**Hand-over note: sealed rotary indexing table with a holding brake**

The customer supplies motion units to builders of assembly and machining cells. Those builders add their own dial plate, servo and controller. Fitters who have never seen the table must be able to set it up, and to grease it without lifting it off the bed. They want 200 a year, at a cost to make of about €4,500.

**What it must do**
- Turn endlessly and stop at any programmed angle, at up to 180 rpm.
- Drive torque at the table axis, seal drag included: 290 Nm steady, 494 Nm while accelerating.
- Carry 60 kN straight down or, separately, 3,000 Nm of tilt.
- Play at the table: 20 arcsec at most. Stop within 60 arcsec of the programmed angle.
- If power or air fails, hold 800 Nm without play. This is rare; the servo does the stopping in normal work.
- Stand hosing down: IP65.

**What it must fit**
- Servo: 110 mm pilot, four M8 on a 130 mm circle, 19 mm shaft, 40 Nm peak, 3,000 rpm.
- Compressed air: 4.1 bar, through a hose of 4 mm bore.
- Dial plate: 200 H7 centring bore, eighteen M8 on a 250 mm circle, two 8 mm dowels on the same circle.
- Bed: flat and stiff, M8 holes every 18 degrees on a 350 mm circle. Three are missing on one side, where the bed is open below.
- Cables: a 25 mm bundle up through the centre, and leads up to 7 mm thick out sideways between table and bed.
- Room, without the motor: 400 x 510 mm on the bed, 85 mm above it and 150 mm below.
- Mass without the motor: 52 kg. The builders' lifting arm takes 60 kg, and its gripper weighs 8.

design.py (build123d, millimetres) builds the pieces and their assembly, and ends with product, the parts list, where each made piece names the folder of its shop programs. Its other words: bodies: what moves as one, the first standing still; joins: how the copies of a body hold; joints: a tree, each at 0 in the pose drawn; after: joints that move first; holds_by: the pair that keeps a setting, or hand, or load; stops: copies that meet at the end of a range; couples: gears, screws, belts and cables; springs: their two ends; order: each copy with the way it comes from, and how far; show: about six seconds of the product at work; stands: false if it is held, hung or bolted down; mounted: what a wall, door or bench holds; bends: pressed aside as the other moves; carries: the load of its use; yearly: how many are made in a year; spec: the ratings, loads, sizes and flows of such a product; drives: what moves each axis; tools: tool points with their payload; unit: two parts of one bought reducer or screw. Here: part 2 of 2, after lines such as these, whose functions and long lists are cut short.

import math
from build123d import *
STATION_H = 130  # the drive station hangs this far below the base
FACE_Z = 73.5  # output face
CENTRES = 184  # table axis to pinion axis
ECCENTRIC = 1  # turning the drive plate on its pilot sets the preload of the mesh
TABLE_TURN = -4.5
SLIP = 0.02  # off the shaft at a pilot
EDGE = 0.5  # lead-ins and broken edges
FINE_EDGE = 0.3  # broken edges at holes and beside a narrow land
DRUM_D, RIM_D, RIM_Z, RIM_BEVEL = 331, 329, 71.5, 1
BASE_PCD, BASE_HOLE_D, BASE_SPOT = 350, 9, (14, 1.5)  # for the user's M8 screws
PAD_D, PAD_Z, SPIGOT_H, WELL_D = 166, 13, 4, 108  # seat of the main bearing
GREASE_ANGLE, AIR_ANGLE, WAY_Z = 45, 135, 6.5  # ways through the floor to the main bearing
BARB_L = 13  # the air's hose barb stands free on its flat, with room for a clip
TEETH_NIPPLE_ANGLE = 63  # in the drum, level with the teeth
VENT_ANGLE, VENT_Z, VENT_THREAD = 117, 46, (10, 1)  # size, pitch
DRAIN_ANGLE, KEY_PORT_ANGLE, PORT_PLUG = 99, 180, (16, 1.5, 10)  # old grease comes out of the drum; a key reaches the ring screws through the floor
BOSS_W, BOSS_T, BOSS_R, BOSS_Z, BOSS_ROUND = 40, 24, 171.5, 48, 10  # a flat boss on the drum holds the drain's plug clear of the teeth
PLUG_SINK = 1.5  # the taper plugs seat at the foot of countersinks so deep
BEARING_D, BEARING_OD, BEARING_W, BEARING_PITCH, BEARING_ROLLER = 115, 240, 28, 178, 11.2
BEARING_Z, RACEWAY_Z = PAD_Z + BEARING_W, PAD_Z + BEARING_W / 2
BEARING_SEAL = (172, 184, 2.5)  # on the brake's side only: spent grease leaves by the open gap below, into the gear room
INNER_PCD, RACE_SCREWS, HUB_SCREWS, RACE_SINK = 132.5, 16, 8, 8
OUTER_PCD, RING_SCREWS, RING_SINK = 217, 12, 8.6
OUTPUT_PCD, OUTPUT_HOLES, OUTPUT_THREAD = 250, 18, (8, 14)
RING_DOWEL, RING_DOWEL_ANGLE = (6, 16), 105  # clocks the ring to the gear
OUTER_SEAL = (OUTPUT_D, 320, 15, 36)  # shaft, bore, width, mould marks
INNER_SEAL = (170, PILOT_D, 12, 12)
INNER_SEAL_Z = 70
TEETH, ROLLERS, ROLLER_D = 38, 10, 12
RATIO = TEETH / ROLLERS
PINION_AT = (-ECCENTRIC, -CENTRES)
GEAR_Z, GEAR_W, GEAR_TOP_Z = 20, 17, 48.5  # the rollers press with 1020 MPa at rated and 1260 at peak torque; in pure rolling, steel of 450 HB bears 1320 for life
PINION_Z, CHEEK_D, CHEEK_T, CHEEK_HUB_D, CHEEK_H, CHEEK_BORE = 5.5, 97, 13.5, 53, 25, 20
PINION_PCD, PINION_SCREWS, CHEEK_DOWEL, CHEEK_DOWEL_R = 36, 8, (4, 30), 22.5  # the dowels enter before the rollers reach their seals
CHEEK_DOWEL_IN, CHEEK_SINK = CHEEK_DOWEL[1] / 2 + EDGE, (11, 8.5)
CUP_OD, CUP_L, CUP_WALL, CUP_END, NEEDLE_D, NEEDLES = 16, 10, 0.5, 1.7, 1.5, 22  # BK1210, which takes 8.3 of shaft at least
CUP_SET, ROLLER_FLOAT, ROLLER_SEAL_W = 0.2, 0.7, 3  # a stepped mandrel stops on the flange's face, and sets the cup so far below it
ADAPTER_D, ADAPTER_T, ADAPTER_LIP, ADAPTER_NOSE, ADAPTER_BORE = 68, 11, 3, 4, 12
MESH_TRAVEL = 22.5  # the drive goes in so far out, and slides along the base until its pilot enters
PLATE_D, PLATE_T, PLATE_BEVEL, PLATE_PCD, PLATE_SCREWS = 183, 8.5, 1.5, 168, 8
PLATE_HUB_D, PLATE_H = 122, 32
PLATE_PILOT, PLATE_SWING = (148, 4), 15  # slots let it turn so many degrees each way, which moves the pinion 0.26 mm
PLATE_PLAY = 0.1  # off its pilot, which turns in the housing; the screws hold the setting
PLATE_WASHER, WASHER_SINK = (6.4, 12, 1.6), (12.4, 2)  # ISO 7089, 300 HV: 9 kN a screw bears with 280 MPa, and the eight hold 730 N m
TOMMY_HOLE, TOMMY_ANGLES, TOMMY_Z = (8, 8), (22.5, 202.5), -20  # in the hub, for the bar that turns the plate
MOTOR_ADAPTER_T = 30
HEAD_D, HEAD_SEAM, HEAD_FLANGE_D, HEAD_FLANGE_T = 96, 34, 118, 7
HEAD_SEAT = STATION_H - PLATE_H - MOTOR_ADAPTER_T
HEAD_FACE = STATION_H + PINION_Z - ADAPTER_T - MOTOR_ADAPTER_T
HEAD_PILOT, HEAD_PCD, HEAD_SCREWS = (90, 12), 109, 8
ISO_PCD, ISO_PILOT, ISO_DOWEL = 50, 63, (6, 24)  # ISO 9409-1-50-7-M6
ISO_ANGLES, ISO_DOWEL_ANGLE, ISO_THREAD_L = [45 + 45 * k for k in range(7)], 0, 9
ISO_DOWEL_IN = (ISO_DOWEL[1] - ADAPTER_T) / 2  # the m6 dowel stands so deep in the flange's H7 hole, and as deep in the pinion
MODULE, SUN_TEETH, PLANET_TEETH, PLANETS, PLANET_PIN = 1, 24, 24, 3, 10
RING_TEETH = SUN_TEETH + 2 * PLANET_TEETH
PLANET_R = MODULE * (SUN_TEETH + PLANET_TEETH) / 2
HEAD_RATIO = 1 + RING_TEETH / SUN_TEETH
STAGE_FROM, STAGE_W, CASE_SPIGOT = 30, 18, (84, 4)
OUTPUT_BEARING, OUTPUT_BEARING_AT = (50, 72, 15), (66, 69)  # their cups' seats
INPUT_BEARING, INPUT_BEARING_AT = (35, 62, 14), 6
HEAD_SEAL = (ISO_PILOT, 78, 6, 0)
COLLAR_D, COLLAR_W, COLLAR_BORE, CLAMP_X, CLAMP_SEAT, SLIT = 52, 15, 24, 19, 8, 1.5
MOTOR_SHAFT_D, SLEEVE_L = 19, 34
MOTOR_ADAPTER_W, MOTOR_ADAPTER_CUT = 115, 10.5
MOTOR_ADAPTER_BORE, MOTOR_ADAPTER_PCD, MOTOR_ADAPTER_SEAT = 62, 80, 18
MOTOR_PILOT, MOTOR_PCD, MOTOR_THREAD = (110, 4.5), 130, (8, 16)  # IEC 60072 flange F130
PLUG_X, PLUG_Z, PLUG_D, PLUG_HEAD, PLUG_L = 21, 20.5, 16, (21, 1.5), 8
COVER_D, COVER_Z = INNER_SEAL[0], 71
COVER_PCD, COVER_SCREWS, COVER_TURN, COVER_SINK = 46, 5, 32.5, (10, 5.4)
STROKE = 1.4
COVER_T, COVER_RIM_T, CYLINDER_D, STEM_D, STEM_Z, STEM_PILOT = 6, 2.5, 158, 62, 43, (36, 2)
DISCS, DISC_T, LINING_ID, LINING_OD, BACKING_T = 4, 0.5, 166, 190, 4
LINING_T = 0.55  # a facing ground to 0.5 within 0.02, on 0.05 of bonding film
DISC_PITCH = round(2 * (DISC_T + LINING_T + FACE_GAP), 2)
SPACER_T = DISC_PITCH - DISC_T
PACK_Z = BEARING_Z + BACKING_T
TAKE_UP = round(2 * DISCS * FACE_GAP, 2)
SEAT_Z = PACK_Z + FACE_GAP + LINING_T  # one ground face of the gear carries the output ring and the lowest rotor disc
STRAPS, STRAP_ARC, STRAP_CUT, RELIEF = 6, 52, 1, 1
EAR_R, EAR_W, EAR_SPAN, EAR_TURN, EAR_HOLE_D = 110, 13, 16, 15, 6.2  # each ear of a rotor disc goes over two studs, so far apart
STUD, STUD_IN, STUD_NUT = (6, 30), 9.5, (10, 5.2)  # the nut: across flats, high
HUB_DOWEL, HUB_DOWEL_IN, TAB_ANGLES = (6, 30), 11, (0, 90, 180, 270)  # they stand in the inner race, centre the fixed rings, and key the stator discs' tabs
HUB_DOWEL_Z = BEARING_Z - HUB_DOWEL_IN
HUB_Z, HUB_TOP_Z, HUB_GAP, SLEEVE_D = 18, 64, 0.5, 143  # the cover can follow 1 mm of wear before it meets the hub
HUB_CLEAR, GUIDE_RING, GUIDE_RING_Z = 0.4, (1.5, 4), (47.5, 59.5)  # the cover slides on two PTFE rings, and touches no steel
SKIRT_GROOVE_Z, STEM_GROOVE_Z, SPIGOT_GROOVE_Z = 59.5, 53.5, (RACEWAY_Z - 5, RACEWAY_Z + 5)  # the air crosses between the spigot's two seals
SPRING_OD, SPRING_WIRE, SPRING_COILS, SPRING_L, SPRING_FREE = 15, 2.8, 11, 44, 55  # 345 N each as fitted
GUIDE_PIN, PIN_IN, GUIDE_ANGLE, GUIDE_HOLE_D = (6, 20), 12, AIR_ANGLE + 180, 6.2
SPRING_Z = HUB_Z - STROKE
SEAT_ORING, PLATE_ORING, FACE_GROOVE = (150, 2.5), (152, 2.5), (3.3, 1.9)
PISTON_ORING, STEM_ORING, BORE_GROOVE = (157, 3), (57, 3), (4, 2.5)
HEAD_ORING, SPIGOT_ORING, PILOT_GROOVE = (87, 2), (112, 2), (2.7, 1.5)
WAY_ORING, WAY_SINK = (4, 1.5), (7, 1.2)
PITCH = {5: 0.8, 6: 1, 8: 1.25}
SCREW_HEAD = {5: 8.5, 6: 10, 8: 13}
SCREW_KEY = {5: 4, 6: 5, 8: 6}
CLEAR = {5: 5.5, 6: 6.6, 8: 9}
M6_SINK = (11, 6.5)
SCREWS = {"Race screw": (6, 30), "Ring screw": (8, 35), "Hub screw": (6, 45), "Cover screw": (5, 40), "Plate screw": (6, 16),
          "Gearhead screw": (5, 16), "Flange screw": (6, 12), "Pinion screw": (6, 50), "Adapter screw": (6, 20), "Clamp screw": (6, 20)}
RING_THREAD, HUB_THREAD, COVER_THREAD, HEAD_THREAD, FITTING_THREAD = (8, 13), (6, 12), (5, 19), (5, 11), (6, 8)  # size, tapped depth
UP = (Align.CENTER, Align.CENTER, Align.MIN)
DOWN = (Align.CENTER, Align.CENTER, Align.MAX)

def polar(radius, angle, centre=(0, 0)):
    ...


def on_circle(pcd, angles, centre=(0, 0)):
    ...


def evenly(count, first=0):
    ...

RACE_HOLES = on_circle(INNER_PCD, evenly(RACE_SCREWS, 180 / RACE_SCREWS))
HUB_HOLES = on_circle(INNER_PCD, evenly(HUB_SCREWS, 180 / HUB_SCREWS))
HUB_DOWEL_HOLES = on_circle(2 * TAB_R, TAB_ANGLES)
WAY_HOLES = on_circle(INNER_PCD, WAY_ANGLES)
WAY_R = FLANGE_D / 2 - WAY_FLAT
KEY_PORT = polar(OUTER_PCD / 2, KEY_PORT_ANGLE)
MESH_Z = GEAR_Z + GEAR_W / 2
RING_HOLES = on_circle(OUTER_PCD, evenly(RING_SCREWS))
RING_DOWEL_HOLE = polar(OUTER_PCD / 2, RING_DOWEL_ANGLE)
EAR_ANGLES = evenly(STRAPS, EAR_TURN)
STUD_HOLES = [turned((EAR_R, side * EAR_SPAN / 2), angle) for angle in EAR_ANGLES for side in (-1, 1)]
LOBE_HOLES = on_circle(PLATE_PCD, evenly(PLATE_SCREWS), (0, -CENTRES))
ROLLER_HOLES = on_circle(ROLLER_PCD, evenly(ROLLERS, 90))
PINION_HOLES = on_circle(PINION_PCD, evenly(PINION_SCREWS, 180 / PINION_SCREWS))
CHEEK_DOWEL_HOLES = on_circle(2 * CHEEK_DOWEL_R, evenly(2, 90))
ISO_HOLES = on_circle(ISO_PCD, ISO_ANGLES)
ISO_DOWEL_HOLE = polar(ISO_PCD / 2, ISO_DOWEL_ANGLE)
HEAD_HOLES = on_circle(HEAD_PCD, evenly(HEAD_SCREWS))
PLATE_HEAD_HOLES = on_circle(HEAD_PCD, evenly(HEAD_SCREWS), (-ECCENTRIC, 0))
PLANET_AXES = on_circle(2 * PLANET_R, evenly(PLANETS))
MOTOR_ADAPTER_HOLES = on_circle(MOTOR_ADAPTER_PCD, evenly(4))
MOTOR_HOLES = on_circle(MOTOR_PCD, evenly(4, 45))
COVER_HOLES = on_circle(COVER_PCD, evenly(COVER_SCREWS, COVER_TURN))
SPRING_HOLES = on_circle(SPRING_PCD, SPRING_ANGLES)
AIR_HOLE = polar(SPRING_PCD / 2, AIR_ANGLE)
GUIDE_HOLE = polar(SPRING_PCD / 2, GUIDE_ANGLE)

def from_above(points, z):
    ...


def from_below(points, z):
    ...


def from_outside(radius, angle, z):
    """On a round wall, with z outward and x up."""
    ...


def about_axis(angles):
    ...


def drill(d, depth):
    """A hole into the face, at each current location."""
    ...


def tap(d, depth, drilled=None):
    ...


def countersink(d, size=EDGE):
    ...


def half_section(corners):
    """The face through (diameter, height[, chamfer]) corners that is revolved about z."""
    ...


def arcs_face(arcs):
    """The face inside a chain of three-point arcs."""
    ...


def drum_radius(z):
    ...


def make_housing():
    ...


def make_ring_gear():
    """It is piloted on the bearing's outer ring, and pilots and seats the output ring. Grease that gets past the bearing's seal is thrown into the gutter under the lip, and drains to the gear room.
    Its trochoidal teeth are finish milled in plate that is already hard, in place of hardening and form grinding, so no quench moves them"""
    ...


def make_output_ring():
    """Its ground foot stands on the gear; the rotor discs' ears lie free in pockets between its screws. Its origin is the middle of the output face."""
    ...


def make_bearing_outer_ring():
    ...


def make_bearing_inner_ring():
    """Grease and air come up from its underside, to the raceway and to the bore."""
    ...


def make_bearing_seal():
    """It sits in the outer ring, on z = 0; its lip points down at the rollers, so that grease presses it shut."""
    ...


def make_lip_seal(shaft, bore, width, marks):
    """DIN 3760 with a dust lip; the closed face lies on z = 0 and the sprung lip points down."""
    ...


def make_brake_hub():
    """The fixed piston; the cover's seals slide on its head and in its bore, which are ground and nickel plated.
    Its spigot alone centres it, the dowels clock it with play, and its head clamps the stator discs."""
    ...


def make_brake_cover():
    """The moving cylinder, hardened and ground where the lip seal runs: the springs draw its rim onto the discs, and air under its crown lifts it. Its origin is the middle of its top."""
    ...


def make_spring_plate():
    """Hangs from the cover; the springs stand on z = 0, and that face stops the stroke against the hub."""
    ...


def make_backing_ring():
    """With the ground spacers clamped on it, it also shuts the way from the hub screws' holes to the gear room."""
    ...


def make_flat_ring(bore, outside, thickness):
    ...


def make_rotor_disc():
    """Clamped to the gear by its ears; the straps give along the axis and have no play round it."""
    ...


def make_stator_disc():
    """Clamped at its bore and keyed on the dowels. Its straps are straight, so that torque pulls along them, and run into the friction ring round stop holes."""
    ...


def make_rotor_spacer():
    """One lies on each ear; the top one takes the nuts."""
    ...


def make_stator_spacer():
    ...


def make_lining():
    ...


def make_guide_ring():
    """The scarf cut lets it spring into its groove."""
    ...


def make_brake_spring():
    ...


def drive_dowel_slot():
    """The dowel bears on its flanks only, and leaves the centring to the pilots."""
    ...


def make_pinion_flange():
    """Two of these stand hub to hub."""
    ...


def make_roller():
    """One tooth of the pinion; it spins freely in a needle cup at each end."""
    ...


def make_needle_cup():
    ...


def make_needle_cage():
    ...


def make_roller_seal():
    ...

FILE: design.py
def make_pinion_adapter():
    """Its seat on the gearhead's ISO 9409-1-50 flange is z = 0."""
    nose, slot = CHEEK_BORE - SLIP, drive_dowel_slot()
    with BuildPart() as adapter:
        revolve(half_section([(ADAPTER_BORE, 0), (ISO_PILOT, 0), (ISO_PILOT, -ADAPTER_LIP, EDGE), (ADAPTER_D, -ADAPTER_LIP, EDGE), (ADAPTER_D, ADAPTER_T, EDGE),
                              (nose, ADAPTER_T), (nose, ADAPTER_T + ADAPTER_NOSE, EDGE), (ADAPTER_BORE, ADAPTER_T + ADAPTER_NOSE)]), Axis.Z)
        with Locations(from_above(ISO_HOLES, ADAPTER_T)):
            drill(CLEAR[6], ADAPTER_T)
            drill(*M6_SINK)
        with Locations(from_above(PINION_HOLES, ADAPTER_T)):
            drill(SCREWS["Pinion screw"][0], ADAPTER_T)
        extrude(slot, amount=ADAPTER_T, mode=Mode.SUBTRACT)
    return adapter.part


# ---------------------------------------------------------------- drive station

def make_drive_plate():
    """Its seat on the housing is z = 0."""
    pilot, groove = PLATE_PILOT[0] - PLATE_PLAY, PLATE_ORING[0] + 2 * FACE_GROOVE[0]
    with BuildPart() as plate:
        revolve(half_section([(0, -PLATE_H), (PLATE_HUB_D, -PLATE_H, EDGE), (PLATE_HUB_D, -PLATE_T), (PLATE_D, -PLATE_T, EDGE), (PLATE_D, 0, PLATE_BEVEL), (groove, 0), (groove, -FACE_GROOVE[1]),
                              (PLATE_ORING[0], -FACE_GROOVE[1]), (PLATE_ORING[0], 0), (pilot, 0), (pilot, PLATE_PILOT[1], EDGE), (0, PLATE_PILOT[1])]), Axis.Z)
        with Locations(from_below([(-ECCENTRIC, 0)], -PLATE_H)):
            drill(HEAD_PILOT[0], PLATE_H + PLATE_PILOT[1])
            countersink(HEAD_PILOT[0])
        with Locations((-ECCENTRIC, 0, PLATE_PILOT[1])):
            countersink(HEAD_PILOT[0])
        with Locations(from_below(PLATE_HEAD_HOLES, -PLATE_H)):
            tap(*HEAD_THREAD)
        for width, depth in ((CLEAR[6], PLATE_T), WASHER_SINK):
            with BuildSketch(Plane.XY.offset(-PLATE_T)):
                for angle in evenly(PLATE_SCREWS):
                    SlotArc(Edge.make_circle(PLATE_PCD / 2, start_angle=angle - PLATE_SWING, end_angle=angle + PLATE_SWING), width)
            extrude(amount=depth, mode=Mode.SUBTRACT)
        faces = plate.faces().filter_by(Plane.XY).filter_by_position(Axis.Z, -PLATE_T, 0)
        mouths = [wire for face in faces for wire in face.inner_wires() if len(wire.edges()) > 1]
        chamfer([edge for wire in mouths for edge in wire.edges()], FINE_EDGE)  # round the slots and the washers' seats
        with Locations([from_outside(PLATE_HUB_D / 2, angle, TOMMY_Z) for angle in TOMMY_ANGLES]):
            drill(*TOMMY_HOLE)
            countersink(TOMMY_HOLE[0])
    return plate.part


def spur_outline(teeth, addendum, dedendum, thin, first=0):
    """Involute teeth of 20 degrees, the first on that angle."""
    pitch = MODULE * teeth / 2
    base, root, tip = pitch * math.cos(math.radians(20)), pitch - dedendum, pitch + addendum

    def half_angle(r):
        pressure, at_pitch = math.acos(min(base / r, 1)), math.radians(20)
        return 90 / teeth + math.degrees(math.tan(at_pitch) - at_pitch - math.tan(pressure) + pressure - thin / pitch)

    arcs = []
    for angle in evenly(teeth, first):
        up, down = ([polar(r, angle + side * half_angle(r)) for r in (root, pitch, tip)] for side in (-1, 1))
        following = polar(root, angle + 360 / teeth - half_angle(root))
        arcs += [up, (up[2], polar(tip, angle), down[2]), down[::-1], (down[0], polar(root, angle + 180 / teeth), following)]
    return arcs_face(arcs)


def make_gearhead_case():
    """The ring gear, with the mounting flange and the output bearings' seats. Its label is left off."""
    pilot, under, nose = HEAD_PILOT[0] - SLIP, HEAD_SEAT - HEAD_FLANGE_T, HEAD_FACE - ADAPTER_LIP - 1
    groove, floor, stage_top = HEAD_SEAT + HEAD_PILOT[1] / 2, HEAD_PILOT[0] - 2 * PILOT_GROOVE[1], STAGE_FROM + STAGE_W + 1
    spigot, foot, blank, cups, (lower, upper) = CASE_SPIGOT[0] - SLIP, HEAD_SEAM - CASE_SPIGOT[1], MODULE * (RING_TEETH - 4), OUTPUT_BEARING[1], OUTPUT_BEARING_AT
    with BuildPart() as case:
        revolve(half_section([(blank, foot), (spigot, foot), (spigot, HEAD_SEAM), (HEAD_D, HEAD_SEAM, EDGE), (HEAD_D, under), (HEAD_FLANGE_D, under, EDGE), (HEAD_FLANGE_D, HEAD_SEAT),
                              (pilot, HEAD_SEAT), (pilot, groove), (floor, groove), (floor, groove + PILOT_GROOVE[0]), (pilot, groove + PILOT_GROOVE[0]), (pilot, HEAD_SEAT + HEAD_PILOT[1]),
                              (floor, HEAD_SEAT + HEAD_PILOT[1] + 2), (floor, nose, EDGE), (HEAD_SEAL[1], nose), (HEAD_SEAL[1], nose - HEAD_SEAL[2]), (cups, nose - HEAD_SEAL[2]),
                              (cups, upper), (cups - 6, upper), (cups - 6, lower), (cups, lower), (cups, stage_top), (blank, stage_top)]), Axis.Z)
        extrude(spur_outline(RING_TEETH, 1.25 * MODULE, 0.9 * MODULE, -0.03, 180 / RING_TEETH), amount=stage_top, dir=(0, 0, 1), mode=Mode.SUBTRACT)
        with Locations(from_above(HEAD_HOLES, HEAD_SEAT)):
            drill(CLEAR[5], HEAD_FLANGE_T)
    return case.part


def make_gearhead_input_housing():
    spigot, seat, recess = MOTOR_ADAPTER_BORE - SLIP, INPUT_BEARING_AT + INPUT_BEARING[2], HEAD_SEAM - CASE_SPIGOT[1] - EDGE
    with BuildPart() as housing:
        revolve(half_section([(INPUT_BEARING[0] + 0.5, -1.5), (spigot, -1.5, EDGE), (spigot, 0), (HEAD_D, 0, EDGE), (HEAD_D, HEAD_SEAM, EDGE), (CASE_SPIGOT[0], HEAD_SEAM),
                              (CASE_SPIGOT[0], recess), (HEAD_D - 24, recess), (HEAD_D - 24, seat + 4),
                              (INPUT_BEARING[1] - 6, seat + 4), (INPUT_BEARING[1] - 6, seat), (INPUT_BEARING[1], seat), (INPUT_BEARING[1], INPUT_BEARING_AT),
                              (INPUT_BEARING[1] - 6, INPUT_BEARING_AT), (INPUT_BEARING[1] - 6, INPUT_BEARING_AT - 2), (INPUT_BEARING[0] + 0.5, INPUT_BEARING_AT - 2)]), Axis.Z)
        with Locations(from_below(MOTOR_ADAPTER_HOLES, 0)):
            tap(*HUB_THREAD)
    return housing.part


def make_gearhead_carrier():
    """The output flange, drawn in one with the planets' cage and pins and the nut that preloads its bearings"""
    back, front, journal, cage = STAGE_FROM - 0.2, STAGE_FROM + STAGE_W + 0.2, OUTPUT_BEARING[0] - SLIP, 2 * PLANET_R + 16
    nut, collar = OUTPUT_BEARING_AT[0] - OUTPUT_BEARING[2], OUTPUT_BEARING_AT[1] + OUTPUT_BEARING[2]
    with BuildPart() as carrier:
        revolve(half_section([(0, front), (cage, front), (cage, nut), (journal, nut), (journal, collar), (ISO_PILOT - SLIP, collar), (ISO_PILOT - SLIP, HEAD_FACE, EDGE), (0, HEAD_FACE)]), Axis.Z)
        with Locations(from_below(PLANET_AXES, back)):
            Cylinder((PLANET_PIN - 2 * SLIP) / 2, front - back, align=DOWN)
        with Locations(from_below(on_circle(2 * PLANET_R, evenly(PLANETS, 180 / PLANETS)), back)):
            Cylinder(7, front - back, align=DOWN)
        with BuildSketch(Plane.XY.offset(back)):
            Circle(cage / 2)
            Circle(MODULE * (SUN_TEETH / 2 + 4.5), mode=Mode.SUBTRACT)
        extrude(amount=-4)
        with Locations(from_above(ISO_HOLES, HEAD_FACE)):
            drill(6, ISO_THREAD_L)
        with Locations(from_above([ISO_DOWEL_HOLE], HEAD_FACE)):
            drill(ISO_DOWEL[0], ISO_DOWEL_IN)
    return carrier.part


def make_gearhead_planet():
    with BuildPart() as planet:
        extrude(spur_outline(PLANET_TEETH, MODULE, 1.25 * MODULE, 0.03, 180 / PLANET_TEETH), amount=STAGE_W, dir=(0, 0, 1))
        Hole(PLANET_PIN / 2)
    return planet.part


def make_gearhead_sun_shaft():
    """The sun gear, in one with the slit collar that grips the motor's shaft."""
    middle, journal, seat = PLUG_Z - MOTOR_ADAPTER_T, INPUT_BEARING[0] - SLIP, INPUT_BEARING_AT + INPUT_BEARING[2]
    low, high, neck = middle - COLLAR_W / 2, middle + COLLAR_W / 2, MODULE * (SUN_TEETH - 4)
    with BuildPart() as shaft:
        revolve(half_section([(COLLAR_BORE, low), (COLLAR_D, low, EDGE), (COLLAR_D, high, EDGE), (journal, high), (journal, seat), (journal + 6, seat), (journal + 6, seat + 4),
                              (neck, seat + 7), (neck, STAGE_FROM), (0, STAGE_FROM), (0, low + SLEEVE_L + 6), (COLLAR_BORE, low + SLEEVE_L + 6)]), Axis.Z)
        extrude(Pos(0, 0, STAGE_FROM) * spur_outline(SUN_TEETH, MODULE, 1.25 * MODULE, 0.03), amount=STAGE_W - EDGE, dir=(0, 0, 1))
        with Locations((0, 0, low)):
            Box(COLLAR_D, SLIT, COLLAR_W + 6, align=(Align.MIN, Align.CENTER, Align.MIN), mode=Mode.SUBTRACT)
        with Locations(Location((CLAMP_X, -CLAMP_SEAT, middle), (90, 0, 0))):
            drill(CLEAR[6], CLAMP_SEAT)
            drill(6, COLLAR_D)
            Cylinder(M6_SINK[0] / 2, COLLAR_D, align=UP, mode=Mode.SUBTRACT)
    return shaft.part


def make_shaft_sleeve():
    with BuildPart() as sleeve:
        Cylinder(COLLAR_BORE / 2, SLEEVE_L, align=UP)
        Hole(MOTOR_SHAFT_D / 2, SLEEVE_L)
        Box(COLLAR_BORE, SLIT, SLEEVE_L, align=(Align.MIN, Align.CENTER, Align.MIN), mode=Mode.SUBTRACT)
    return sleeve.part


def make_gearhead_bearing(bore, outside, width):
    step = (outside - bore) * 0.3
    with BuildPart() as bearing:
        revolve(half_section([(bore, 0), (bore + step, 0), (bore + step, 1), (outside - step, 1), (outside - step, 0), (outside, 0), (outside, width), (outside - step, width),
                              (outside - step, width - 1), (bore + step, width - 1), (bore + step, width), (bore, width)]), Axis.Z)
    return bearing.part


def make_gearhead_output_bearing():
    """The cup's back is on z = 0, and the cone's back at the top."""
    bore, outside, width = OUTPUT_BEARING
    with BuildPart() as bearing:
        revolve(half_section([(bore, 0), (bore + 6, 0), (bore + 7, 2), (outside - 8, 1), (outside - 6, 0), (outside, 0), (outside, width - 3), (outside - 2, width - 3),
                              (outside - 3, width - 2), (bore + 11, width - 1), (bore + 10, width), (bore, width)]), Axis.Z)
    return bearing.part


def make_motor_adapter():
    with BuildPart() as adapter:
        Box(MOTOR_ADAPTER_W, MOTOR_ADAPTER_W, MOTOR_ADAPTER_T, align=UP)
        chamfer(adapter.edges().filter_by(Axis.Z), MOTOR_ADAPTER_CUT)
        chamfer(adapter.edges().group_by(Axis.Z)[-1] + adapter.edges().group_by(Axis.Z)[0], EDGE)
        with Locations(from_below([(0, 0)], 0)):
            drill(MOTOR_ADAPTER_BORE, MOTOR_ADAPTER_T)
            drill(*MOTOR_PILOT)
            countersink(MOTOR_PILOT[0])
        with Locations(from_below(MOTOR_HOLES, 0)):
            tap(*MOTOR_THREAD)
        with Locations(from_below(MOTOR_ADAPTER_HOLES, 0)):
            drill(CLEAR[6], MOTOR_ADAPTER_T)
            drill(M6_SINK[0], MOTOR_ADAPTER_SEAT)
        with Locations(Location((PLUG_X, -MOTOR_ADAPTER_W / 2, PLUG_Z), (90, 0, 0))):  # the key's way to the clamp screw
            drill(PLUG_D, MOTOR_ADAPTER_W / 2 - CLAMP_SEAT)
    return adapter.part


# ---------------------------------------------------------------- standard parts

def make_access_plug():
    barbs = [(d, -PLUG_L * k / 4 - z) for k in (1, 2, 3) for d, z in ((PLUG_D - 0.4, 0), (PLUG_D + 0.2, 0), (PLUG_D + 0.2, 1))]
    with BuildPart() as plug:
        revolve(half_section([(0, PLUG_HEAD[1]), (PLUG_HEAD[0], PLUG_HEAD[1], EDGE), (PLUG_HEAD[0], 0), (PLUG_D - 0.4, 0), *barbs, (PLUG_D - 0.4, -PLUG_L), (PLUG_D - 2.4, -PLUG_L), (PLUG_D - 2.4, 0), (0, 0)]), Axis.Z)
    return plug.part


def make_screw(name):
    d, length = SCREWS[name]
    with BuildPart() as screw:
        revolve(half_section([(0, -length), (d, -length, 0.6), (d, 0), (SCREW_HEAD[d], 0), (SCREW_HEAD[d], d, d / 10), (0, d)]), Axis.Z)
        with BuildSketch(Plane.XY.offset(d)):
            RegularPolygon(SCREW_KEY[d] / 2, 6, major_radius=False)
        extrude(amount=-0.55 * d, mode=Mode.SUBTRACT)
    return screw.part


def make_stud():
    d, length = STUD
    with BuildPart() as stud:
        Cylinder(d / 2, length, align=DOWN)
        chamfer(stud.edges().filter_by(GeomType.CIRCLE), 0.6)
    return stud.part


def make_nut():
    """ISO 4032."""
    flats, high = STUD_NUT
    with BuildPart() as nut:
        with BuildSketch():
            RegularPolygon(flats / 2, 6, major_radius=False)
        extrude(amount=high)
        revolve(half_section([(STUD[0], 0), (flats, 0), (1.2 * flats, 0.6), (1.2 * flats, high - 0.6), (flats, high), (STUD[0], high)]), Axis.Z, mode=Mode.INTERSECT)
    return nut.part


def make_port_plug():
    d, pitch, length = PORT_PLUG
    with BuildPart() as plug:
        revolve(half_section([(0, -length), (d, -length, 0.6 * pitch), (d, 0, 0.6 * pitch), (0, 0)]), Axis.Z)
        with BuildSketch():
            RegularPolygon(d / 4, 6, major_radius=False)
        extrude(amount=-length / 2, mode=Mode.SUBTRACT)
    return plug.part


def make_vent():
    """Air leaves through a membrane under the cap, and four windows in its side."""
    with BuildPart() as vent:
        with BuildSketch():
            RegularPolygon(6.5, 6, major_radius=False)
        extrude(amount=3)
        revolve(half_section([(0, -6), (VENT_THREAD[0], -6, 0.6), (VENT_THREAD[0], 3), (12, 3), (12, 8, 1), (0, 8)]), Axis.Z)
        with Locations((0, 0, 6)):
            drill(6, 12)
        with Locations([from_outside(6, angle, 4.5) for angle in evenly(4)]):
            drill(2, 4)
    return vent.part


def make_dowel(d, length):
    """ISO 8734."""
    with BuildPart() as pin:
        Cylinder(d / 2, length, align=UP)
        chamfer(pin.edges().filter_by(GeomType.CIRCLE), d / 12)
    return pin.part


def make_oring(bore, cord):
    with BuildPart() as ring:
        Torus((bore + cord) / 2, cord / 2)
    return ring.part


def make_hose_barb():
    """M6, for a hose of 4 mm bore."""
    barbs = [corner for z in (6, 9.5) for corner in ((4, z), (4.8, z))]
    with BuildPart() as barb:
        with BuildSketch():
            RegularPolygon(4.5, 6, major_radius=False, rotation=30)
        extrude(amount=3)
        revolve(half_section([(0, -5.5), (6, -5.5, EDGE), (6, -0.8), (4, -0.8), *barbs, (3.8, BARB_L), (0, BARB_L)]), Axis.Z)
        Hole(1.25)
    return barb.part


def make_grease_nipple():
    """DIN 71412 B, M6; the head leans toward +x by 45 degrees."""
    head = Location((0, 0, 4.5), (0, 45, 0))
    with BuildPart() as nipple:
        with BuildSketch():
            RegularPolygon(4.5, 6, major_radius=False, rotation=30)
        extrude(amount=8)
        revolve(half_section([(0, -5.5), (6, -5.5, 0.6), (6, 0), (0, 0)]), Axis.Z)
        revolve(head * half_section([(0, 0), (6, 0), (6, 5), (4.9, 6.4), (4.9, 7.8), (6.5, 8.8), (6.5, 9.9), (3.2, 12.5), (0, 12.5)]), Axis(head))
        with Locations((0, 0, 4.5)):
            drill(2.5, 10)
    return nipple.part


# ---------------------------------------------------------------- assembly

BASE = Location((0, 0, STATION_H))
TABLE = BASE * Rotation(0, 0, TABLE_TURN)
BRAKE = BASE * Location((0, 0, TAKE_UP))
DRIVE = BASE * Location(PINION_AT)
GEARHEAD = Location((*PINION_AT, MOTOR_ADAPTER_T))
LOWER_CHEEK = DRIVE * Location((0, 0, PINION_Z))
UPPER_CHEEK = DRIVE * Location((0, 0, PINION_Z + 2 * CHEEK_H), (0, 180, 0))
DISC_STEPS = [k * DISC_PITCH for k in range(DISCS)]
WASHER_Z = WASHER_SINK[1] - PLATE_T

if __name__ == "__main__":
    screw = {name: make_screw(name) for name in SCREWS}
    rotor, stator, lining, spring = make_rotor_disc(), make_stator_disc(), make_lining(), make_brake_spring()
    rotor_spacer, stator_spacer, cheek, roller = make_rotor_spacer(), make_stator_spacer(), make_pinion_flange(), make_roller()
    cup, cage, roller_seal, cheek_dowel = make_needle_cup(), make_needle_cage(), make_roller_seal(), make_dowel(*CHEEK_DOWEL)
    hub_dowel, stud, nut, washer, guide_ring = make_dowel(*HUB_DOWEL), make_stud(), make_nut(), make_flat_ring(*PLATE_WASHER), make_guide_ring()
    way_oring, spigot_oring = make_oring(*WAY_ORING), make_oring(*SPIGOT_ORING)
    planet, output_bearing, nipple, port_plug = make_gearhead_planet(), make_gearhead_output_bearing(), make_grease_nipple(), make_port_plug()
    cups = [side * place for side in (LOWER_CHEEK, UPPER_CHEEK) for place in from_above(ROLLER_HOLES, CUP_SET)]
    assembly = Compound(children=[
        BASE * make_housing(),  # Housing-1
        BASE * Pos(0, 0, PAD_Z - FACE_GROOVE[1] + SEAT_ORING[1] / 2) * make_oring(*SEAT_ORING),  # Seat O-ring-1
        *[BASE * place * way_oring for place in from_above(WAY_HOLES, PAD_Z - WAY_SINK[1] + WAY_ORING[1] / 2)],  # Way O-ring
        *[BASE * place * port_plug for place in (*from_below([KEY_PORT], PLUG_SINK), from_outside(BOSS_R - PLUG_SINK, DRAIN_ANGLE, MESH_Z))],  # Port plug
        *[BASE * place * nipple for place in (from_outside(WAY_R, GREASE_ANGLE, WAY_Z), from_outside(drum_radius(MESH_Z - 5), TEETH_NIPPLE_ANGLE, MESH_Z))],  # Grease nipple
        BASE * from_outside(drum_radius(VENT_Z - 7), VENT_ANGLE, VENT_Z) * make_vent(),  # Vent-1
        BASE * from_outside(WAY_R, AIR_ANGLE, WAY_Z) * make_hose_barb(),  # Hose barb-1
        BASE * Pos(0, 0, RIM_Z) * Rot(0, 0, 5) * make_lip_seal(*OUTER_SEAL),  # Outer seal-1
        BASE * Pos(0, 0, PAD_Z) * make_bearing_inner_ring(),  # Bearing inner ring-1
        *[BASE * place * screw["Race screw"] for place in from_above(RACE_HOLES, BEARING_Z - RACE_SINK)],  # Race screw
        TABLE * Pos(0, 0, PAD_Z) * make_bearing_outer_ring(),  # Bearing outer ring-1
        TABLE * Pos(0, 0, BEARING_Z - BEARING_SEAL[2]) * make_bearing_seal(),  # Bearing seal-1

        TABLE * Pos(0, 0, GEAR_Z) * make_ring_gear(),  # Ring gear-1
        TABLE * Pos(*RING_DOWEL_HOLE, BEARING_Z) * make_dowel(*RING_DOWEL),  # Ring dowel-1
        TABLE * Pos(0, 0, FACE_Z) * make_output_ring(),  # Output ring-1
        *[TABLE * place * screw["Ring screw"] for place in from_below(RING_HOLES, PAD_Z + RING_SINK)],  # Ring screw
        TABLE * Pos(0, 0, INNER_SEAL_Z) * Rot(0, 0, 12) * make_lip_seal(*INNER_SEAL),  # Inner seal-1
        *[TABLE * place * stud for place in from_above(STUD_HOLES, BEARING_Z - STUD_IN + STUD[1])],  # Rotor stud
        *[TABLE * Pos(0, 0, SEAT_Z + z) * rotor for z in DISC_STEPS],  # Rotor disc
        *[TABLE * ear * Pos(EAR_R, 0, SEAT_Z + DISC_T + z) * rotor_spacer for z in DISC_STEPS for ear in about_axis(EAR_ANGLES)],  # Rotor spacer
        *[TABLE * place * nut for place in from_above(STUD_HOLES, SEAT_Z + DISCS * DISC_PITCH)],  # Rotor nut
        *[TABLE * Pos(0, 0, SEAT_Z + z + side) * lining for z in DISC_STEPS for side in (-LINING_T, DISC_T)],  # Lining
        BASE * Pos(0, 0, BEARING_Z) * make_backing_ring(),  # Backing ring-1
        *[BASE * Pos(0, 0, PACK_Z + z) * stator_spacer for z in DISC_STEPS],  # Stator spacer
        *[BASE * Pos(0, 0, PACK_Z + SPACER_T + z) * stator for z in DISC_STEPS],  # Stator disc
        BASE * Pos(0, 0, HUB_Z) * make_brake_hub(),  # Brake hub-1
        *[BASE * place * screw["Hub screw"] for place in from_below(HUB_HOLES, M6_SINK[1])],  # Hub screw
        BRAKE * Pos(0, 0, SKIRT_GROOVE_Z) * make_oring(*PISTON_ORING),  # Piston O-ring-1
        BRAKE * Pos(0, 0, STEM_GROOVE_Z) * make_oring(*STEM_ORING),  # Stem O-ring-1
        *[BASE * Pos(0, 0, z) * spigot_oring for z in SPIGOT_GROOVE_Z],  # Spigot O-ring
        *[BRAKE * Pos(0, 0, z - GUIDE_RING[1] / 2) * guide_ring for z in GUIDE_RING_Z],  # Guide ring
        BASE * Pos(*GUIDE_HOLE, HUB_Z + PIN_IN - GUIDE_PIN[1]) * make_dowel(*GUIDE_PIN),  # Guide pin-1
        *[BASE * place * hub_dowel for place in from_above(HUB_DOWEL_HOLES, HUB_DOWEL_Z)],  # Hub dowel
        *[BRAKE * place * spring for place in from_above(SPRING_HOLES, SPRING_Z)],  # Brake spring
        BRAKE * Pos(0, 0, COVER_Z) * make_brake_cover(),  # Brake cover-1
        BRAKE * Pos(0, 0, SPRING_Z) * make_spring_plate(),  # Spring plate-1
        *[BRAKE * place * screw["Cover screw"] for place in from_above(COVER_HOLES, COVER_Z - COVER_SINK[1])],  # Cover screw
        BASE * Pos(0, -CENTRES) * make_drive_plate(),  # Drive plate-1
        BASE * Pos(0, -CENTRES, PLATE_ORING[1] / 2 - FACE_GROOVE[1]) * make_oring(*PLATE_ORING),  # Plate O-ring-1
        *[BASE * place * washer for place in from_below(LOBE_HOLES, WASHER_Z)],  # Plate washer
        *[BASE * place * screw["Plate screw"] for place in from_below(LOBE_HOLES, WASHER_Z - PLATE_WASHER[2])],  # Plate screw
        GEARHEAD * make_gearhead_case(),  # Gearhead case-1
        GEARHEAD * make_gearhead_input_housing(),  # Gearhead input housing-1
        GEARHEAD * make_gearhead_carrier(),  # Gearhead carrier-1
        *[GEARHEAD * place * planet for place in from_above(PLANET_AXES, STAGE_FROM)],  # Gearhead planet
        GEARHEAD * make_gearhead_sun_shaft(),  # Gearhead sun shaft-1
        *[GEARHEAD * Location((0, 0, z), (flip, 0, 0)) * output_bearing for z, flip in zip(OUTPUT_BEARING_AT, (180, 0))],  # Gearhead output bearing
        GEARHEAD * Pos(0, 0, INPUT_BEARING_AT) * make_gearhead_bearing(*INPUT_BEARING),  # Gearhead input bearing-1
        GEARHEAD * Pos(0, 0, HEAD_FACE - ADAPTER_LIP - 1) * make_lip_seal(*HEAD_SEAL),  # Gearhead seal-1
        GEARHEAD * Pos(0, 0, HEAD_SEAT + (HEAD_PILOT[1] + PILOT_GROOVE[0]) / 2) * make_oring(*HEAD_ORING),  # Gearhead O-ring-1
        *[GEARHEAD * place * screw["Gearhead screw"] for place in from_below(HEAD_HOLES, HEAD_SEAT - HEAD_FLANGE_T)],  # Gearhead screw
        Pos(*PINION_AT, PLUG_Z - COLLAR_W / 2) * make_shaft_sleeve(),  # Shaft sleeve-1
        Pos(*PINION_AT) * Location((CLAMP_X, -CLAMP_SEAT, PLUG_Z), (90, 0, 0)) * screw["Clamp screw"],  # Clamp screw-1
        Pos(*PINION_AT) * make_motor_adapter(),  # Motor adapter-1
        *[Pos(*PINION_AT) * place * screw["Adapter screw"] for place in from_below(MOTOR_ADAPTER_HOLES, MOTOR_ADAPTER_SEAT)],  # Adapter screw
        Pos(*PINION_AT) * Location((PLUG_X, -MOTOR_ADAPTER_W / 2, PLUG_Z), (90, 0, 0)) * make_access_plug(),  # Access plug-1
        DRIVE * Pos(0, 0, PINION_Z - ADAPTER_T) * make_pinion_adapter(),  # Pinion adapter-1
        *[DRIVE * place * screw["Flange screw"] for place in from_above(ISO_HOLES, PINION_Z - M6_SINK[1])],  # Flange screw
        DRIVE * Pos(*ISO_DOWEL_HOLE, PINION_Z - ADAPTER_T - ISO_DOWEL_IN) * make_dowel(*ISO_DOWEL),  # Drive dowel-1
        *[side * cheek for side in (LOWER_CHEEK, UPPER_CHEEK)],  # Pinion flange
        *[LOWER_CHEEK * place * cheek_dowel for place in from_above(CHEEK_DOWEL_HOLES, CHEEK_H - CHEEK_DOWEL[1] / 2)],  # Pinion dowel
        *[place * cup for place in cups],  # Needle cup
        *[place * cage for place in cups],  # Needle cage
        *[place * Pos(0, 0, CUP_L) * roller_seal for place in cups],  # Roller seal
        *[LOWER_CHEEK * place * roller for place in from_above(ROLLER_HOLES, CUP_SET + CUP_END)],  # Roller
        *[LOWER_CHEEK * place * screw["Pinion screw"] for place in from_above(PINION_HOLES, 2 * CHEEK_H - CHEEK_SINK[1])],  # Pinion screw
    ])


# ---------------------------------------------------------------- product

def copies(name, last, first=1):
    return [f"{name}-{k}" for k in range(first, last + 1)]


def threads(d, points, z0, z1, male=False, pitch=None):
    return [{"male": male, "d": d, "pitch": pitch or PITCH[d], "from": [x, y, z0], "to": [x, y, z1]} for x, y in points]


def made(name, material, finish, **more):
    return {name: {"folder": name.lower().replace(" ", "_"), "material": material, "finish": finish, **more}}


def bought(name, what, material, finish, grams, **more):
    return {name: {"bought": what, "material": material, "finish": finish, "grams": grams, **more}}


def dowel(name, d, length):
    return bought(name, f"hardened dowel pin {d} m6 x {length}, steel, ISO 8734", "hardened steel, 60 HRC", "ground steel", round(7.85e-3 * math.pi / 4 * d * d * length, 2))


def put(names, way, travel):
    return {"put": [names] if isinstance(names, str) else names, "from": way, "travel": travel}


def disc_stack(k):
    """Rotor k with its linings and spacers goes over the studs, then the stator's spacer and disc over the dowels."""
    return [put(f"@rotor {k}", ABOVE, 25), put([*copies("Rotor spacer", k * STRAPS, (k - 1) * STRAPS + 1), f"Stator spacer-{k}"], ABOVE, 25), put(f"Stator disc-{k}", ABOVE, 25)]


def outward(angle):
    return [round(v, 6) for v in (*polar(1, angle), 0)]


def loaded_flange(side, outside):
    """A pinion flange: cups are pressed in from its outer face, seals from its inner."""
    first, last = (side - 1) * ROLLERS + 1, side * ROLLERS
    return [{"put": [f"Pinion flange-{side}"]}, put(copies("Needle cup", last, first) + copies("Needle cage", last, first), outside, 20),
            put(copies("Roller seal", last, first), [-v for v in outside], 20)]


ABOVE, BELOW, FRONT, Z = [0, 0, 1], [0, 0, -1], [0, -1, 0], [0, 0, 1]
MAIN_BEARING = "bolted crossed roller bearing 115 x 240 x 28, lip seal on the upper side only, static 135 kN, drilled to order"
NEEDLE_BEARING = "closed needle bearing BK1210, 12 x 16 x 10"
REDUCER = "planetary gearbox 4:1, flange output ISO 9409-1-50, 85 N m rated, 150 N m peak, 1 arcmin, preloaded taper roller output bearings for 360 N m of tilt"
REDUCER_COPIES = ["Gearhead case-1", "Gearhead input housing-1", "Gearhead carrier-1", *copies("Gearhead planet", PLANETS), "Gearhead sun shaft-1",
                  *copies("Gearhead output bearing", 2), "Gearhead input bearing-1", "Gearhead seal-1"]
AIR_BAR = 4.1
RELEASED, APPLIED = {"brake": round(STROKE - TAKE_UP, 2)}, {"brake": -TAKE_UP}
INDEX = [{"move": RELEASED, "seconds": 0.3}, {"move": APPLIED, "seconds": 0.4}]

product = {
    "name": "Sealed roller-pinion rotary indexing table, size 250, with holding brake",
    "yearly": 200,
    "pieces": {
        **made("Housing", "ductile iron", "#565755 paint"),  # EN-GJS-600-3, as cast: its thin floor carries the main bearing's tilt
        **made("Output ring", "alloy steel 42CrMo4", "blackened steel"),
        **made("Ring gear", "wear steel 450 HB", "steel"),
        **made("Brake hub", "steel C45", "nickel"),
        **made("Brake cover", "steel C45", "blackened steel"),
        **made("Spring plate", "steel C45", "blackened steel"),
        **made("Backing ring", "steel C45", "steel"),
        **made("Rotor disc", "spring steel", "steel", flexible=True),
        **made("Stator disc", "spring steel", "steel", flexible=True),
        **made("Rotor spacer", "steel DC01", "steel"),
        **made("Stator spacer", "steel DC01", "steel"),
        **made("Brake spring", "spring steel", "zinc steel"),  # zinc flake, as on the cover screws: their well can get wet
        **made("Pinion flange", "alloy steel 42CrMo4", "nickel"),
        **made("Roller", "bearing steel 100Cr6", "ground steel"),
        **made("Pinion adapter", "steel C45", "blackened steel"),
        **made("Drive plate", "steel C45", "blackened steel"),
        **made("Motor adapter", "aluminium 6061-T6", "black anodised"),
        **bought("Bearing outer ring", MAIN_BEARING, "bearing steel", "ground steel", 3971, threads=threads(6, STUD_HOLES, BEARING_W, BEARING_W - HUB_THREAD[1])),
        **bought("Bearing inner ring", MAIN_BEARING, "bearing steel", "ground steel", 2829),
        **bought("Bearing seal", MAIN_BEARING, "rubber", "black rubber", 6),
        **bought("Lining", "dry friction facing 166 x 190 x 0.5, ground, with bonding film, static friction 0.35 at least", "aramid and phenolic friction material", "brown plastic", 7, flexible=True),
        **bought("Guide ring", "piston guide ring 59 x 62 x 4, PTFE with bronze, scarf cut", "PTFE", "brown plastic", 3.4, flexible=True),
        **bought("Outer seal", "rotary shaft seal 290 x 320 x 15, type AS, nbr", "rubber", "black rubber", 390),
        **bought("Inner seal", "rotary shaft seal 170 x 200 x 12, type AS, nbr", "rubber", "black rubber", 190),
        **bought("Needle cup", NEEDLE_BEARING, "case-hardened sheet steel", "bright steel", 2.86),
        **bought("Needle cage", NEEDLE_BEARING, "bearing steel 100Cr6 needles in a steel cage", "bright steel", 2.34),
        **bought("Roller seal", "rotary shaft seal G 12 x 16 x 3, nbr", "rubber", "green rubber", 0.7),
        **bought("Gearhead case", REDUCER, "steel", "black paint", 1250),
        **bought("Gearhead input housing", REDUCER, "aluminium", "black paint", 420, threads=threads(6, MOTOR_ADAPTER_HOLES, 0, HUB_THREAD[1])),
        **bought("Gearhead carrier", REDUCER, "case-hardened steel", "ground steel", 880, threads=threads(6, ISO_HOLES, HEAD_FACE, HEAD_FACE - ISO_THREAD_L)),
        **bought("Gearhead planet", REDUCER, "case-hardened steel", "ground steel", 52),
        **bought("Gearhead sun shaft", REDUCER, "case-hardened steel", "blackened steel", 430,
                 threads=[{"male": False, "d": 6, "pitch": 1, "from": [CLAMP_X, SLIT / 2, PLUG_Z - MOTOR_ADAPTER_T], "to": [CLAMP_X, 15, PLUG_Z - MOTOR_ADAPTER_T]}]),
        **bought("Gearhead output bearing", REDUCER, "bearing steel", "ground steel", 190),
        **bought("Gearhead input bearing", REDUCER, "bearing steel", "ground steel", 155),
        **bought("Gearhead seal", REDUCER, "rubber", "black rubber", 18),
        **bought("Shaft sleeve", "slit reducing sleeve 19 x 24 x 34", "steel", "bright steel", 43),
        **bought("Access plug", "ribbed push-in plug 16 mm, head 21", "LDPE", "#f2e6dc plastic", 0.9),
        **bought("Hose barb", "hose barb fitting M6, hose 4 mm, straight, brass, with sealing ring", "brass", "brass", 3.2, threads=threads(6, [(0, 0)], -0.8, -5.5, male=True)),
        **bought("Grease nipple", "grease nipple M6, DIN 71412 B, 45 degrees", "zinc steel", "zinc steel", 6.1, threads=threads(6, [(0, 0)], 0, -5.5, male=True)),
        **bought("Vent", "screw-in membrane vent M10x1 taper, IP67, 1 l/min at 70 mbar", "brass", "nickel", 8, threads=threads(VENT_THREAD[0], [(0, 0)], 0, -6, True, VENT_THREAD[1])),
        **bought("Port plug", "taper screw plug DIN906 M16x1.5, steel, hexagon socket 8", "mild steel S235", "blackened steel", 12.3,
                 threads=threads(PORT_PLUG[0], [(0, 0)], 0, -PORT_PLUG[2], True, PORT_PLUG[1])),
        **{name: {"bought": f"ISO4762 M{d}x{length}", "finish": "zinc steel" if name in ("Plate screw", "Cover screw") else "blackened steel"} for name, (d, length) in SCREWS.items()},
        **{name: {"bought": "ORING %gx%g" % size} for name, size in [("Seat O-ring", SEAT_ORING), ("Plate O-ring", PLATE_ORING), ("Piston O-ring", PISTON_ORING),
                                                                     ("Stem O-ring", STEM_ORING), ("Spigot O-ring", SPIGOT_ORING), ("Gearhead O-ring", HEAD_ORING), ("Way O-ring", WAY_ORING)]},
        **dowel("Guide pin", *GUIDE_PIN), **dowel("Hub dowel", *HUB_DOWEL), **dowel("Ring dowel", *RING_DOWEL), **dowel("Drive dowel", *ISO_DOWEL), **dowel("Pinion dowel", *CHEEK_DOWEL),
        "Rotor stud": {"bought": "ROD M%gx%g" % STUD},
        "Rotor nut": {"bought": f"ISO4032 M{STUD[0]}"},
        "Plate washer": {"bought": "ISO7089 M6", "finish": "zinc steel"},
    },
    "bodies": {
        "housing": ["Housing-1"],
        "table": ["Output ring-1", "Ring gear-1", "Ring dowel-1", "Bearing outer ring-1", "Bearing seal-1", "Inner seal-1", *copies("Ring screw", RING_SCREWS), *copies("Rotor disc", DISCS),
                  *copies("Rotor spacer", DISCS * STRAPS), *copies("Rotor stud", len(STUD_HOLES)), *copies("Rotor nut", len(STUD_HOLES)), *copies("Lining", 2 * DISCS)],
        "brake cover": ["Brake cover-1", "Spring plate-1", "Piston O-ring-1", "Stem O-ring-1", *copies("Guide ring", 2), *copies("Cover screw", COVER_SCREWS)],
        "pinion": ["Gearhead carrier-1", "Pinion adapter-1", "Drive dowel-1", *copies("Flange screw", len(ISO_HOLES)), *copies("Pinion flange", 2), *copies("Pinion dowel", 2),
                   *copies("Pinion screw", PINION_SCREWS), *copies("Roller", ROLLERS), *[c for name in ("Needle cup", "Needle cage", "Roller seal") for c in copies(name, 2 * ROLLERS)]],
        "motor input": ["Gearhead sun shaft-1", "Shaft sleeve-1", "Clamp screw-1"],
        **{f"planet {k + 1}": [f"Gearhead planet-{k + 1}"] for k in range(PLANETS)},
    },
    "joins": [
        ["Outer seal-1", "Housing-1", "press"], ["Inner seal-1", "Output ring-1", "press"], ["Guide pin-1", "Brake hub-1", "press"],
        ["Access plug-1", "Motor adapter-1", "press"], ["Shaft sleeve-1", "Gearhead sun shaft-1", "clamp"],
        ["Ring dowel-1", "Ring gear-1", "press"], *[[pin, "Bearing inner ring-1", "press"] for pin in copies("Hub dowel", len(TAB_ANGLES))],
        *[[pin, flange, "press"] for pin in copies("Pinion dowel", 2) for flange in copies("Pinion flange", 2)],
        *[[f"Lining-{k + 1}", f"Rotor disc-{k // 2 + 1}", "glue"] for k in range(2 * DISCS)],
        *[[f"{name}-{k + 1}", f"Pinion flange-{k // ROLLERS + 1}", "press"] for name in ("Needle cup", "Roller seal") for k in range(2 * ROLLERS)],
    ],
    "joints": [
        {"name": "table", "type": "hinge", "on": "housing", "moves": "table", "at": [0, 0, STATION_H + RACEWAY_Z], "axis": Z, "after": RELEASED},
        {"name": "brake", "type": "slide", "on": "housing", "moves": "brake cover", "at": [0, 0, STATION_H + STEM_GROOVE_Z], "axis": Z, "range": [APPLIED["brake"], RELEASED["brake"]], "holds_by": "load"},
        {"name": "pinion", "type": "hinge", "on": "housing", "moves": "pinion", "at": [*PINION_AT, MOTOR_ADAPTER_T + OUTPUT_BEARING_AT[1]], "axis": Z},
        {"name": "motor input", "type": "hinge", "on": "housing", "moves": "motor input", "at": [*PINION_AT, MOTOR_ADAPTER_T + INPUT_BEARING_AT], "axis": Z},
        *[{"name": f"planet {k + 1}", "type": "hinge", "on": "pinion", "moves": f"planet {k + 1}", "at": [*at, MOTOR_ADAPTER_T + STAGE_FROM + STAGE_W / 2], "axis": Z}
          for k, at in enumerate(on_circle(2 * PLANET_R, evenly(PLANETS), PINION_AT))],
    ],
    # It is sold without a motor, and has no board, sensor or lead: the user's servo turns the motor input.
    # Its one supply is air to the hose barb on the flange's edge, through the venting valve that comes in its box; without air the springs apply the brake.
    # Air that weeps past the piston's seal leaves through the gear's drains and the vent, so the lip seals bear no pressure.
    "drives": [],
    "bends": [[f"Stator disc-{DISCS}", "Brake cover-1"], [f"Lining-{2 * DISCS}", "Brake cover-1"]],
    "stops": [{"joint": "brake", "at": APPLIED["brake"], "between": ["Brake cover-1", f"Rotor disc-{DISCS}"]},
              {"joint": "brake", "at": RELEASED["brake"], "between": ["Spring plate-1", "Brake hub-1"]}],
    "couples": [
        {"follows": "pinion", "drive": "table", "ratio": -RATIO, "between": ["Roller-1", "Ring gear-1"]},
        {"follows": "motor input", "drive": "pinion", "ratio": HEAD_RATIO, "between": ["Gearhead sun shaft-1", "Gearhead carrier-1"], "unit": True},
        *[{"follows": f"planet {k + 1}", "drive": "pinion", "ratio": -RING_TEETH / PLANET_TEETH, "between": [f"Gearhead planet-{k + 1}", "Gearhead carrier-1"], "unit": True} for k in range(PLANETS)],
    ],
    "springs": [{"copy": f"Brake spring-{k + 1}", "from": ["housing", [x, y, STATION_H + SPRING_Z + SPRING_L]], "to": ["brake cover", [x, y, STATION_H + SPRING_Z + TAKE_UP]]} for k, (x, y) in enumerate(SPRING_HOLES)],
    "order": [
        {"put": ["Housing-1"]},
        put(["Seat O-ring-1", *copies("Way O-ring", 2)], ABOVE, 70),
        *[{"group": f"rotor {k}", "steps": [{"put": [f"Rotor disc-{k}"]}, put(f"Lining-{2 * k - 1}", BELOW, 10), put(f"Lining-{2 * k}", ABOVE, 10)]} for k in range(1, DISCS + 1)],
        {"group": "ring", "steps": [
            {"put": ["Bearing inner ring-1", "Bearing outer ring-1", "Bearing seal-1"]},
            put(copies("Hub dowel", len(TAB_ANGLES)), ABOVE, 20),
            put(copies("Rotor stud", len(STUD_HOLES)), ABOVE, 20),
            put("Ring gear-1", ABOVE, 45),
            put("Ring dowel-1", ABOVE, 20),
            put("Backing ring-1", ABOVE, 25),
            *[step for k in range(1, DISCS + 1) for step in disc_stack(k)],
            put(copies("Rotor nut", len(STUD_HOLES)), ABOVE, 15),
            put("Output ring-1", ABOVE, 30),
            put(copies("Ring screw", RING_SCREWS), BELOW, 55)]},
        put("@ring", ABOVE, 70),
        put(copies("Race screw", RACE_SCREWS), ABOVE, 75),
        {"group": "hub", "steps": [
            {"put": ["Brake hub-1"]},
            put("Spigot O-ring-2", BELOW, 20), put("Spigot O-ring-1", BELOW, 15), put("Guide pin-1", BELOW, 20)]},
        put("@hub", ABOVE, 70),
        put(copies("Hub screw", HUB_SCREWS), BELOW, 60),
        {"group": "cover", "steps": [
            {"put": ["Brake cover-1"]},
            put("Piston O-ring-1", BELOW, 25), put("Guide ring-2", BELOW, 25), put("Stem O-ring-1", BELOW, 20), put("Guide ring-1", BELOW, 15)]},
        put("@cover", ABOVE, 35),
        put(copies("Brake spring", len(SPRING_HOLES)), BELOW, 65),
        put("Spring plate-1", BELOW, 55),
        put(copies("Cover screw", COVER_SCREWS), ABOVE, 45),
        put(["Inner seal-1", "Outer seal-1"], ABOVE, 20),
        {"group": "upper flange", "steps": loaded_flange(2, ABOVE)},
        {"group": "roller pinion", "steps": [
            *loaded_flange(1, BELOW), put(copies("Pinion dowel", 2), ABOVE, 20), put(copies("Roller", ROLLERS), ABOVE, 30), put("@upper flange", ABOVE, 30)]},
        {"group": "drive", "steps": [
            {"put": REDUCER_COPIES},
            put("Shaft sleeve-1", BELOW, 40), put("Clamp screw-1", FRONT, 50), put("Gearhead O-ring-1", ABOVE, 30),
            put("Drive plate-1", ABOVE, 40), put(copies("Gearhead screw", HEAD_SCREWS), BELOW, 25), put("Plate O-ring-1", ABOVE, 10),
            put("Drive dowel-1", ABOVE, 15), put("Pinion adapter-1", ABOVE, 25), put(copies("Flange screw", len(ISO_HOLES)), ABOVE, 30),
            put("@roller pinion", ABOVE, 15), put(copies("Pinion screw", PINION_SCREWS), ABOVE, 60)]},
        {"put": ["@drive"], "path": [[0, 0, -PLATE_PILOT[1] - 0.2], [0, -MESH_TRAVEL, 0], [0, 0, -60]]},
        put(copies("Plate washer", PLATE_SCREWS), BELOW, 10),
        put(copies("Plate screw", PLATE_SCREWS), BELOW, 25),
        put("Motor adapter-1", BELOW, 25),
        put(copies("Adapter screw", 4), BELOW, 45),
        put("Access plug-1", FRONT, 15),
        put("Port plug-1", BELOW, 15),
        *[put(name, outward(angle), 20) for name, angle in (("Port plug-2", DRAIN_ANGLE), ("Grease nipple-1", GREASE_ANGLE), ("Grease nipple-2", TEETH_NIPPLE_ANGLE),
                                                            ("Vent-1", VENT_ANGLE), ("Hose barb-1", AIR_ANGLE))],
    ],
    "show": [step for angle in (90, 180, 360) for step in (INDEX[0], {"move": {"table": angle}, "seconds": 1.3}, INDEX[1])],
    "tools": [{"on": "Output ring-1", "at": [0, 0, STATION_H + FACE_Z], "payload_kg": 6100}],
    "carries": [{"on": ["Output ring-1"], "newtons": 60000}],
    "stands": False,
    "mounted": ["Housing-1"],
    "spec": {
        "size": [363.3, 457.2, 203.5],
        "grams": 46000,
        "ip": 65,
        "work": [{"drive": "brake", "by": "fluid", "out": "brake", "travel": STROKE, "rated": round(AIR_BAR / 10 * math.pi / 4 * (CYLINDER_D ** 2 - STEM_D ** 2), -2)}],
        "flows": [{"of": "air", "bar": AIR_BAR, "in": [*polar(WAY_R + BARB_L - 1, AIR_ANGLE), STATION_H + WAY_Z], "out": [*AIR_HOLE, STATION_H + HUB_TOP_Z], "bore": 2}],
        "mates": [["Output ring-1", f"PCD {OUTPUT_PCD}"], ["Housing-1", f"PCD {BASE_PCD}"], ["Motor adapter-1", f"PCD {MOTOR_PCD}"]],
        "loads": [{"joint": "table", "newton_metres": 494}, {"in": "Brake cover-1", "bar": AIR_BAR}],
    },
}
